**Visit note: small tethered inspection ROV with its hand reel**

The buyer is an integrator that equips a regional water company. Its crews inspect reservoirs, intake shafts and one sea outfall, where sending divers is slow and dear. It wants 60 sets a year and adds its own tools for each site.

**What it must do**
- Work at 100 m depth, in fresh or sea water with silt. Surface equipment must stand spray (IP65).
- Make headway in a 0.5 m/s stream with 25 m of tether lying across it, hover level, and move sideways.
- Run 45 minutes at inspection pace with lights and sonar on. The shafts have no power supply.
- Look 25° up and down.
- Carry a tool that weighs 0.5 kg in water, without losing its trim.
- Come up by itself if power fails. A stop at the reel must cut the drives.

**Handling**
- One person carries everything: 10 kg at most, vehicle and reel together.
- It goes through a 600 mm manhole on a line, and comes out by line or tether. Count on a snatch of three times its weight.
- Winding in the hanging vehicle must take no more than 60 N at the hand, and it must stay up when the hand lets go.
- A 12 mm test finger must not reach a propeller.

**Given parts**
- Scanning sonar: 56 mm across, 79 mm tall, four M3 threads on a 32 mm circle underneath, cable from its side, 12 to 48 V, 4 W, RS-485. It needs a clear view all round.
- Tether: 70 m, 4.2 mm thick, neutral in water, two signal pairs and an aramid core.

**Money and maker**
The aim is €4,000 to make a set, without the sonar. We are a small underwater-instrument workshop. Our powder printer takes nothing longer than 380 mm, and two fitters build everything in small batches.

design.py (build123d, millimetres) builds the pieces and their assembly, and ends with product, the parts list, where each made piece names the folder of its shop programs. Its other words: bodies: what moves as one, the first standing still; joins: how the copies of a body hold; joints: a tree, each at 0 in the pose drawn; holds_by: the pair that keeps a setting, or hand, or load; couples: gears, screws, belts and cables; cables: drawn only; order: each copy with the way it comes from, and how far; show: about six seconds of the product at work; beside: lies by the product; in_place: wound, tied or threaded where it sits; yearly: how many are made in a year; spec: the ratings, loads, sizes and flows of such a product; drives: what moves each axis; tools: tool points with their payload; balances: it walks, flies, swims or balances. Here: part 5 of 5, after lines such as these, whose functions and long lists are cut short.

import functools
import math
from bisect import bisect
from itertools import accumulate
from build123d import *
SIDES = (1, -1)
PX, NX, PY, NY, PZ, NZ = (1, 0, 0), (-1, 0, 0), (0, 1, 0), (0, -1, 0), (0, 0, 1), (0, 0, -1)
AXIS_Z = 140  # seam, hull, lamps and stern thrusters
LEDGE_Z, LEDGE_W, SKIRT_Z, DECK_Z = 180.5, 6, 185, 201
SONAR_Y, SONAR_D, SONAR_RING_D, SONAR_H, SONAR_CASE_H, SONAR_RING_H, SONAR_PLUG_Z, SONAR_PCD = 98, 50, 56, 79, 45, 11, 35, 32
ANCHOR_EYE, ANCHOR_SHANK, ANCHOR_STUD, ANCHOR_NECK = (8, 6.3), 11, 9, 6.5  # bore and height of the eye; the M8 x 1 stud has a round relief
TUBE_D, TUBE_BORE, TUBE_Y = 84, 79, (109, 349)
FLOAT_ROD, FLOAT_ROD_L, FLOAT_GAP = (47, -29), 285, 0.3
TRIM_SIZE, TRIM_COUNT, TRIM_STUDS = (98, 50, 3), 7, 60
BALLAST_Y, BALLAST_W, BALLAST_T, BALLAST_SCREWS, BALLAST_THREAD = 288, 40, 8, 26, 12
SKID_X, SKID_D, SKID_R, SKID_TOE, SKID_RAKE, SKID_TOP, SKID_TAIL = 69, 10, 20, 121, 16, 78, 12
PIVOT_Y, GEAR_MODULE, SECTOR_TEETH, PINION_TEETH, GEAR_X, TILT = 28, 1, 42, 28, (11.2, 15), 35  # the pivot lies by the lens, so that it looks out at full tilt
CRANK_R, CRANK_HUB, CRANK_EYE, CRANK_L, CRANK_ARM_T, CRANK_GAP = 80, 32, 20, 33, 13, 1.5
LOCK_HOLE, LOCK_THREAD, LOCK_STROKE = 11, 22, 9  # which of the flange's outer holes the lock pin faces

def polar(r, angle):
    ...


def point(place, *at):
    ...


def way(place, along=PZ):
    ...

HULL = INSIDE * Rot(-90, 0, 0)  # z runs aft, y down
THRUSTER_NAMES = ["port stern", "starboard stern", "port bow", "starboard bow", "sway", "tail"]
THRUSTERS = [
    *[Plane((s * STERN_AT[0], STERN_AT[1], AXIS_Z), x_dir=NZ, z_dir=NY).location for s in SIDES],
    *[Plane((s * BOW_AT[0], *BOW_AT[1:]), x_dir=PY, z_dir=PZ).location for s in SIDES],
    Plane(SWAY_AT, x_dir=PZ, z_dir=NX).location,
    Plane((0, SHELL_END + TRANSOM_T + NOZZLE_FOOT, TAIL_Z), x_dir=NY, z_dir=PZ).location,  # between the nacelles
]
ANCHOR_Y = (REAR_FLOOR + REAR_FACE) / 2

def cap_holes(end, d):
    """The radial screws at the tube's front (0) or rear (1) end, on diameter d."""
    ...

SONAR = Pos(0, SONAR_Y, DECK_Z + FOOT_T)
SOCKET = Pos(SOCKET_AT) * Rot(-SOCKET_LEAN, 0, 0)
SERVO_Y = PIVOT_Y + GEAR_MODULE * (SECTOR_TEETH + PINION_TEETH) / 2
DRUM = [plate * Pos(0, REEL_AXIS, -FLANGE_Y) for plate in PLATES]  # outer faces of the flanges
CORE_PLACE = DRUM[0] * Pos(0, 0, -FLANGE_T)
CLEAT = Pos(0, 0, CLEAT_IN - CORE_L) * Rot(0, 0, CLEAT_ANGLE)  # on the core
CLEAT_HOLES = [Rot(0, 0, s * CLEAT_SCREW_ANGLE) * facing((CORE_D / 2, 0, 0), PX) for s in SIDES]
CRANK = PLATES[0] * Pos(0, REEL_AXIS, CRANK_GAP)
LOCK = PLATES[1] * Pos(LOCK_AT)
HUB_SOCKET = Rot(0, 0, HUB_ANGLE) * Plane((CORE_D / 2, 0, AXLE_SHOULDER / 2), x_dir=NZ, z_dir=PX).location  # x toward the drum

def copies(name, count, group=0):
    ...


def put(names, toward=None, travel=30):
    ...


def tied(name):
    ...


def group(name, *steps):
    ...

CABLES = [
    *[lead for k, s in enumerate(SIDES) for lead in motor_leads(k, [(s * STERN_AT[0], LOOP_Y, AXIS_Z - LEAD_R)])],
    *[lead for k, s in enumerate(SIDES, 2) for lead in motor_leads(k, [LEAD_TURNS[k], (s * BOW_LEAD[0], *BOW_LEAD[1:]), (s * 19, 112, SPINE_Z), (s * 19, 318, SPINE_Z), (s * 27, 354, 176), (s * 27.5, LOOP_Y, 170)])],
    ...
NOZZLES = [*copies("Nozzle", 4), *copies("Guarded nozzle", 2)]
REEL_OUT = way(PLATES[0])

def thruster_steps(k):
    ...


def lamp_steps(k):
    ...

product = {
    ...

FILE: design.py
    # The anchor post and the screws of propellers, collars, nose cones, pinion, tie rods and crank are set with thread locker.
    "joins": [
        # The brass inserts are knurled and melted in, and the standoffs are clinched
        *[[name, host, "press"] for names, host in [
            (copies("Seam insert", 8), "Upper fairing-1"), (copies("Seam insert", 2, 4), "Upper stern-1"),
            (copies("Rail insert", 2), "Deck-1"), (copies("Bracket insert", 8), "Belly fairing-1"), (copies("Clinch standoff", 8), "Tray-1"),
            *[(copies("Strap insert", 2, k), f"Battery strap-{k + 1}") for k in range(2)],
            *[(copies("Nozzle insert", 4, k), NOZZLES[k]) for k in range(6)],
            *[(copies("Guard insert", 4, k), f"Guarded nozzle-{k + 1}") for k in range(2)], (["Tie block insert-1"], "Tie block-1"),
            *[(copies("Thruster bush", 2, k), f"Motor base-{k + 1}") for k in range(6)],
            *[([f"Rotor shaft-{k + 1}"], f"Rotor bell-{k + 1}") for k in range(6)],
            (["Tilt pinion-1"], "Servo output-1"),
            ([*copies("Lid insert", 4), *copies("Slip ring insert", 3)], "Surface box-1"), (copies("Radio insert", 4), "Box lid-1"), (["Ring coupling-1"], "Ring axle-1"), (["Slip ring rotor-1"], "Ring coupling-1"),
            (["Reel bush-1", *copies("Rod bush", 3)], "Crank plate-1"), (["Reel bush-2", *copies("Rod bush", 3, 1)], "Box plate-1"), (["Crank cap-1"], "Crank-1"),
            *[(copies("Skid sleeve", 2, k), f"Skid-{k + 1}") for k in range(2)], (["Nose plug-1"], "Nose socket-1")] for name in names],
        ["Upper stern-1", "Upper fairing-1", "glue"], ["Lower stern-1", "Belly fairing-1", "glue"],  # epoxy
        *[[*pair, "snap"] for pair in zip(copies("Hull plug", 10), copies("Hull socket", 10))],
        *[[f"{piece}-{k + 1}", f"{host}-{k + 1}", "glue"] for piece, host, count in [("Stator", "Motor base", 6), ("Potting sleeve", "Motor base", 6), ("Magnet ring", "Rotor bell", 6), ("LED", "Lamp body", 2), ("Reflector", "LED", 2)] for k in range(count)],
        *[[name, "Tray-1", "glue"] for name in copies("Speed controller", 6)],  # heat-conducting tape
        *[[*pair, "glue"] for pair in zip(copies("Waist float", 4), ["Fore float-2", "Aft float-1", "Fore float-5", "Aft float-2"])],
        *[[name, "Camera cradle-1", "glue"] for name in copies("Pivot pin", 2)],
        ["Battery pad-1", "Tray-1", "glue"], ["Leak probe-1", "Battery strap-2", "glue"], ["Compass-1", "Camera frame-1", "glue"], ["Nose socket-1", "Camera frame-1", "glue"], ["Lid gasket-1", "Box lid-1", "glue"],  # self-adhesive
        ["Surface battery-1", "Surface box-1", "glue"],  # hook-and-loop tape, from which it lifts off
        ["Grommet-1", "Deck-1", "snap"], ["Tray grommet-1", "Tray-1", "snap"], ["Tether coil-1", "Core-1", "linked"],
        *[[*pair, "tie"] for pair in zip(copies("Motor tie", 6), copies("Nose cone", 6))], ["Battery tie-1", "Tie block-1", "tie"],
        *[[name, "Hull tube-1", "clamp"] for name in copies("Clamp", 2)],
    ],
    "joints": [
        *[{"name": f"{name} propeller", "type": "hinge", "on": "vehicle", "moves": f"{name} rotor", "at": list(t.position), "axis": list(way(t))} for name, t in zip(THRUSTER_NAMES, THRUSTERS)],
        {"name": "camera tilt", "type": "hinge", "on": "vehicle", "moves": "camera", "at": [0, PIVOT_Y, AXIS_Z], "axis": PX, "range": [-TILT, TILT]},
        {"name": "tilt servo", "type": "hinge", "on": "vehicle", "moves": "pinion", "at": [0, SERVO_Y, AXIS_Z], "axis": PX},
        {"name": "sonar scan", "type": "hinge", "on": "vehicle", "moves": "sonar head", "at": list(point(SONAR, 0, 0, SONAR_CASE_H)), "axis": PZ},
        {"name": "reel", "type": "hinge", "on": "vehicle", "moves": "drum", "at": list(CORE_PLACE.position), "axis": list(REEL_OUT), "holds_by": ["Drag screw-1", "Flange-2"]},
        {"name": "reel lock", "type": "slide", "on": "vehicle", "moves": "lock pin", "at": list(LOCK.position), "axis": list(REEL_OUT), "range": [0, LOCK_STROKE], "holds_by": ["Lock body-1", "Lock pin-1"]},
        {"name": "grip", "type": "hinge", "on": "drum", "moves": "grip", "at": list(point(CRANK, 0, -CRANK_R, CRANK_L)), "axis": list(REEL_OUT)},
    ],
    # The servo's pinion drives the camera's sector, not the other way round
    "couples": [{"follows": "tilt servo", "drive": "camera tilt", "ratio": -SECTOR_TEETH / PINION_TEETH, "between": ["Tilt pinion-1", "Camera cradle-1"]}],
    "drives": [
        # 400 KV gives 0.024 N m an ampere: 4.5 A turn the 58 mm propeller at 4500 rpm, and the controllers are set to limit at 8 A.
        # That is 16 N in open water, with 22.6 W in the jet; through the stern's ducts and guards 13 N ahead and 8 N astern; through the guards of the tail and sway thrusters 12 N.
        # Each bow thruster draws through 2000 mm2 of grille and blows through 2065 mm2: with a discharge coefficient of 0.7 to 0.8 that is 7.5 to 8.5 N, of which 7 N are counted on.
        # The bow pair and the tail thruster (8.7 N), 165 ahead of and 265 behind the middle, lift or sink it level with 22 N.
        # The controller mixes the sway thruster, 90 under the middle, with the bow pair against roll and the stern pair against yaw, and holds it to the 10 N that they cancel.
        *[{"joint": f"{name} propeller", "by": [f"Stator-{k + 1}", f"Magnet ring-{k + 1}"], "rated": 0.1, "peak": 0.18, "speed": 27000} for k, name in enumerate(THRUSTER_NAMES)],
        {"joint": "camera tilt", "by": ["Servo case-1", "Servo output-1"], "rated": 0.07, "peak": 0.2, "speed": 60},
        {"joint": "sonar scan", "by": ["Sonar case-1", "Sonar head-1"], "rated": 0.01, "peak": 0.02, "speed": 90},
    ],
    "tools": [{"on": "Ballast bar-1", "at": [0, BALLAST_Y, SKID_D], "payload_kg": 0.5}],  # weight in water, on the studs in place of five trim weights
    "balances": True,  # it swims
    "beside": ["Crank plate-1"],
    "cables": CABLES,
    "order": [
        *[step for k in range(6) for step in thruster_steps(k)],
        *[lamp_steps(k) for k in range(2)],
        group("camera", put("Camera cradle-1"), put("Camera-1", NY), put(copies("Camera screw", 2), PY)),
        group("tilt unit", put("Camera frame-1"), put(["Servo case-1", "Servo output-1"], PX, 40), put(copies("Servo screw", 2), PX), put("Tilt pinion-1", PX), put("Pinion screw-1", PX),
              put("@camera", NY, 30), put("Pivot pin-1", PX), put("Pivot pin-2", NX), put(["Compass-1", "Nose socket-1"], PZ, 10)),
        group("nose", put("Front cap-1"), put("Window O-ring-1", NY), put("Window-1", NY), put("Window bezel-1", NY), put(copies("Cap O-ring", 2), PY), put("@tilt unit", PY, 120), put(copies("Frame screw", 3), PY)),
        *[group(f"strap-{k + 1}", put(f"Battery strap-{k + 1}"), put(copies("Strap insert", 2, k), PZ)) for k in range(2)],
        group("tie block", put("Tie block-1"), put("Tie block insert-1", NZ)),
        group("tray", put("Tray-1"), put(copies("Clinch standoff", 8), NZ), put("@tie block", PZ), put("Tie block screw-1", NZ), put("Battery pad-1", NZ), put("Battery-1", NZ), put("Tray grommet-1", PX),
              put("@strap-1", NY), put("@strap-2", PY, 60), put(copies("Strap screw", 4), PZ, 15), put("Leak probe-1", PY), put(copies("Speed controller", 5), NZ), put("Speed controller-6", PZ)),
        group("electronics", put("Rear cap-1"), put(copies("Port O-ring", 12), PY), put([*copies("Hull socket", 10), "Relief valve-1", "Depth sensor-1"], PY), put(copies("Cap O-ring", 2, 1), NY), put(copies("Tray post", 2), NY),
              put("@tray", NY), put(copies("Tray screw", 2), NY), put(["Main board-1", "Computer-1"], PZ), put([*copies("Board screw", 4), *copies("Modem post", 4)], PZ), put("Tether modem-1", PZ), put(copies("Modem screw", 4), PZ),
              tied("Battery tie-1")),
        # The nose lead hangs out of the tube's mouth, and its plug goes in while the nose still stands out.
        group("plugged nose", put("@nose"), put("Nose plug-1", PY)),
        group("hull", put("Hull tube-1"), put("@electronics", PY, 230), put("@plugged nose", NY, 40),
              *[put(f"Cap screw-{4 * end + k + 1}", way(HULL * place)) for end in (0, 1) for k, place in enumerate(cap_holes(end, TUBE_D))],
              put(copies("Cradle", 2), NZ, 60), put(copies("Clamp", 2), PZ, 60), put(copies("Clamp screw", 4), PZ, 70),
              *[put(name, (s, 0, 0), 60) for k, s in enumerate(SIDES) for name in (*copies("Fore float", 3, k), f"Aft float-{k + 1}", f"Quarter float-{k + 1}", *copies("Waist float", 2, k))],
              put(copies("Float rod", 2), PY, FLOAT_ROD_L + 20), put(copies("Float washer", 4)[::2], NY), put(copies("Float washer", 4)[1::2], PY), put(copies("Float nut", 4)[::2], NY), put(copies("Float nut", 4)[1::2], PY)),
        group("top", put("Upper fairing-1"), put("Upper stern-1", PY), put(copies("Seam insert", 10), NZ)),
        group("deck", put("Deck-1"), put([*copies("Rail insert", 2), "Grommet-1", "Sonar foot-1"], PZ), put(["Sonar case-1", "Sonar boot-1", "Sonar head-1"], PZ), put(copies("Sonar screw", 4), NZ),
              put("Tether socket-1", -way(SOCKET)), put("Socket nut-1", way(SOCKET)), put("Sonar plug-1", PY), put(copies("Rail", 2), PZ), put(copies("Rail tip screw", 2), PZ)),
        group("ring axle", put("Ring axle-1"), put("Hub socket-1", way(DRUM[1] * HUB_SOCKET)), put("Ring coupling-1", -REEL_OUT)),
        group("drum", put("Core-1"), put("Flange-1", REEL_OUT), put("Flange-2", -REEL_OUT), put("Crank axle-1", REEL_OUT), put("@ring axle", -REEL_OUT, 45), put(copies("Core screw", 4), REEL_OUT), put(copies("Core screw", 4, 1), -REEL_OUT)),
        group("crank side", put("Crank plate-1"), put(["Reel bush-1", *copies("Rod bush", 3)], -REEL_OUT)),
        group("box", put("Surface box-1"), put([*copies("Lid insert", 4), *copies("Slip ring insert", 3)], -REEL_OUT, 60)),
        group("crank", put("Crank-1"), put("Grip-1", REEL_OUT), put("Grip pin-1", REEL_OUT, 80), put("Grip nut-1", -REEL_OUT)),
        group("lid", put("Box lid-1"), put(copies("Radio insert", 4), REEL_OUT), put("Stop button-1", -REEL_OUT), put("Button nut-1", REEL_OUT), put("Surface radio-1", REEL_OUT), put(copies("Radio screw", 4), REEL_OUT), put("Lid gasket-1", REEL_OUT)),
        group("reel", put("Box plate-1"), put(["Reel bush-2", *copies("Rod bush", 3, 1)], REEL_OUT), put(copies("Tie rod", 3), REEL_OUT), put(copies("Rod washer", 3, 1), -REEL_OUT), put(copies("Rod screw", 3, 1), -REEL_OUT),
              put(["Lock body-1", "Lock pin-1"], -REEL_OUT, 40), put("Lock nut-1", REEL_OUT),
              put("@drum", REEL_OUT), put("@crank side", REEL_OUT, 50), put(copies("Rod washer", 3), REEL_OUT), put(copies("Rod screw", 3), REEL_OUT),
              put("@crank", REEL_OUT), put("Crank washer-1", REEL_OUT), put("Crank screw-1", REEL_OUT), put("Crank cap-1", REEL_OUT), put("Drag screw-1", -REEL_OUT, 40),
              put("@box", -REEL_OUT, 40), put([*copies("Box screw seal", 4), "Slip ring O-ring-1"], -REEL_OUT, 60), put([*copies("Box screw", 4), "Slip ring case-1", "Slip ring rotor-1"], -REEL_OUT, 60),
              put([*copies("Slip ring screw", 3), "Surface battery-1"], -REEL_OUT, 60), put("Charging socket-1", PZ), put("Charging nut-1", NZ, 15), put("@lid", -REEL_OUT, 40), put(copies("Lid screw", 4), -REEL_OUT),
              {"put": ["Hub plug-1"], "path": [list(way(DRUM[1] * HUB_SOCKET) * 5.7), list(REEL_OUT * 30)]}, put("Tether clamp-1", way(CORE_PLACE * CLEAT, PX)),
              *[put(f"Tether clamp screw-{k + 1}", way(CORE_PLACE * CLEAT * hole)) for k, hole in enumerate(CLEAT_HOLES)], {"put": ["Tether coil-1"], "in_place": "wound"}),
        group("ballast", put("Ballast bar-1"), put(copies("Trim screw", 2), NZ, 55), *[put(name, PZ, 45) for name in copies("Trim weight", TRIM_COUNT)], put(copies("Trim washer", 2), PZ), put(copies("Trim nut", 2), PZ)),
        *[group(f"skid-{k + 1}", put(f"Skid-{k + 1}"), put(f"Skid sleeve-{2 * k + 1}", PY), put(f"Skid sleeve-{2 * k + 2}", NY)) for k in range(2)],
        put("Belly fairing-1"), put("Lower stern-1", PY), put(copies("Bracket insert", 8), PZ, 60),
        put(copies("Lamp bracket", 2), PZ, 50), put(copies("Bracket screw", 4), PZ, 50),
        put("@lamp-1", PZ, 50), put("@lamp-2", PZ, 50), put(copies("Lamp screw", 4), PY, 12),
        *[group(f"bow unit-{k + 1}", put(f"Thruster bracket-{k + 1}"), put(f"@thruster-{k + 3}", NY), put(copies("Thruster screw", 4, k + 2), PY)) for k in range(2)],
        *[{"put": [f"@bow unit-{k + 1}"], "path": [[-15 * s, 0, 0], [0, 0, 60]]} for k, s in enumerate(SIDES)], put(copies("Bracket screw", 4, 1), PZ, 60),
        put("@thruster-5", NZ, 12), put(copies("Thruster screw", 4, 4), PZ),
        put("@thruster-1", PZ, 60), put("@thruster-2", PZ, 60), put(copies("Thruster screw", 8), NZ), put("@thruster-6", PZ, 60), put(copies("Thruster screw", 4, 5), NY, 20),
        put("@hull", PZ, 80), put("@skid-1", NZ, 12), put("@skid-2", NZ, 12),
        *[{"put": copies("Skid clamp", 2, k), "path": [[0, 0, -12], [60 * s, 0, 0]]} for k, s in enumerate(SIDES)], put(copies("Skid bolt", 8), NZ, 40),
        put("@ballast", NZ, 50), put(copies("Ballast screw", 2), PX), put(copies("Ballast screw", 2, 1), NX),
        # The deck's two leads hang through the upper fairing's opening, and are plugged in while the cover still stands 80 mm up.
        group("cover", put("@top"), put("@deck", PZ, 40)),
        put(copies("Hull plug", 10), PY, 20), put(copies("Stern float", 2), PZ, 60), put("@cover", PZ, 80), put(copies("Seam screw", 10), NZ, 60),
        put([*copies("Rail screw", 2), *copies("Rail end screw", 2), "Anchor post-1"], PZ), put("Tether plug-1", way(SOCKET)), put("@reel", PX, 50),
    ],
    "show": [
        {"light": True, "seconds": 0.5},
        {"move": {"port bow propeller": 1440, "starboard bow propeller": -1440, "tail propeller": -1440, "reel": -360, "camera tilt": TILT, "sonar scan": 180}, "seconds": 2},
        {"move": {"port stern propeller": 1440, "starboard stern propeller": -1440, "reel": -900, "camera tilt": -TILT, "sonar scan": 360}, "seconds": 2},
        {"move": {"sway propeller": 1440, "reel": -1080, "camera tilt": 0, "sonar scan": 540}, "seconds": 1.5},
        {"move": {"reel lock": LOCK_STROKE}, "seconds": 0.5},
    ],
    "spec": {
        "grams": 9200,  # with the reel's loose strap
        "volts": 14.4,
        "ip": 68,  # hull, lamps and sonar, to 100 m; the surface box is sealed to IP65
        # The vehicle is snatched from the water at three times its weight, by tether or lifting line; the crank winds in its plain weight, and the lock pin holds it.
        # On the lifting line it hangs nose down, its centre of mass under the eye, and its plain weight may come from the side. With all tether paid out, the drum's clamp takes the snatch.
        "loads": [{"on": "Tether socket-1", "newtons": 180, "way": PZ}, {"joint": "reel", "newton_metres": 3.9},
                  *[{"on": "Anchor post-1", "newtons": newtons, "way": pull, "at": [0, ANCHOR_Y, DECK_Z + ANCHOR_EYE[1]]} for newtons, pull in ((180, PZ), (180, (0, *polar(1, 40))), (60, PX))],
                  {"on": "Tether clamp-1", "newtons": 180, "way": list(way(CORE_PLACE * CLEAT, PY))}],
    },
}
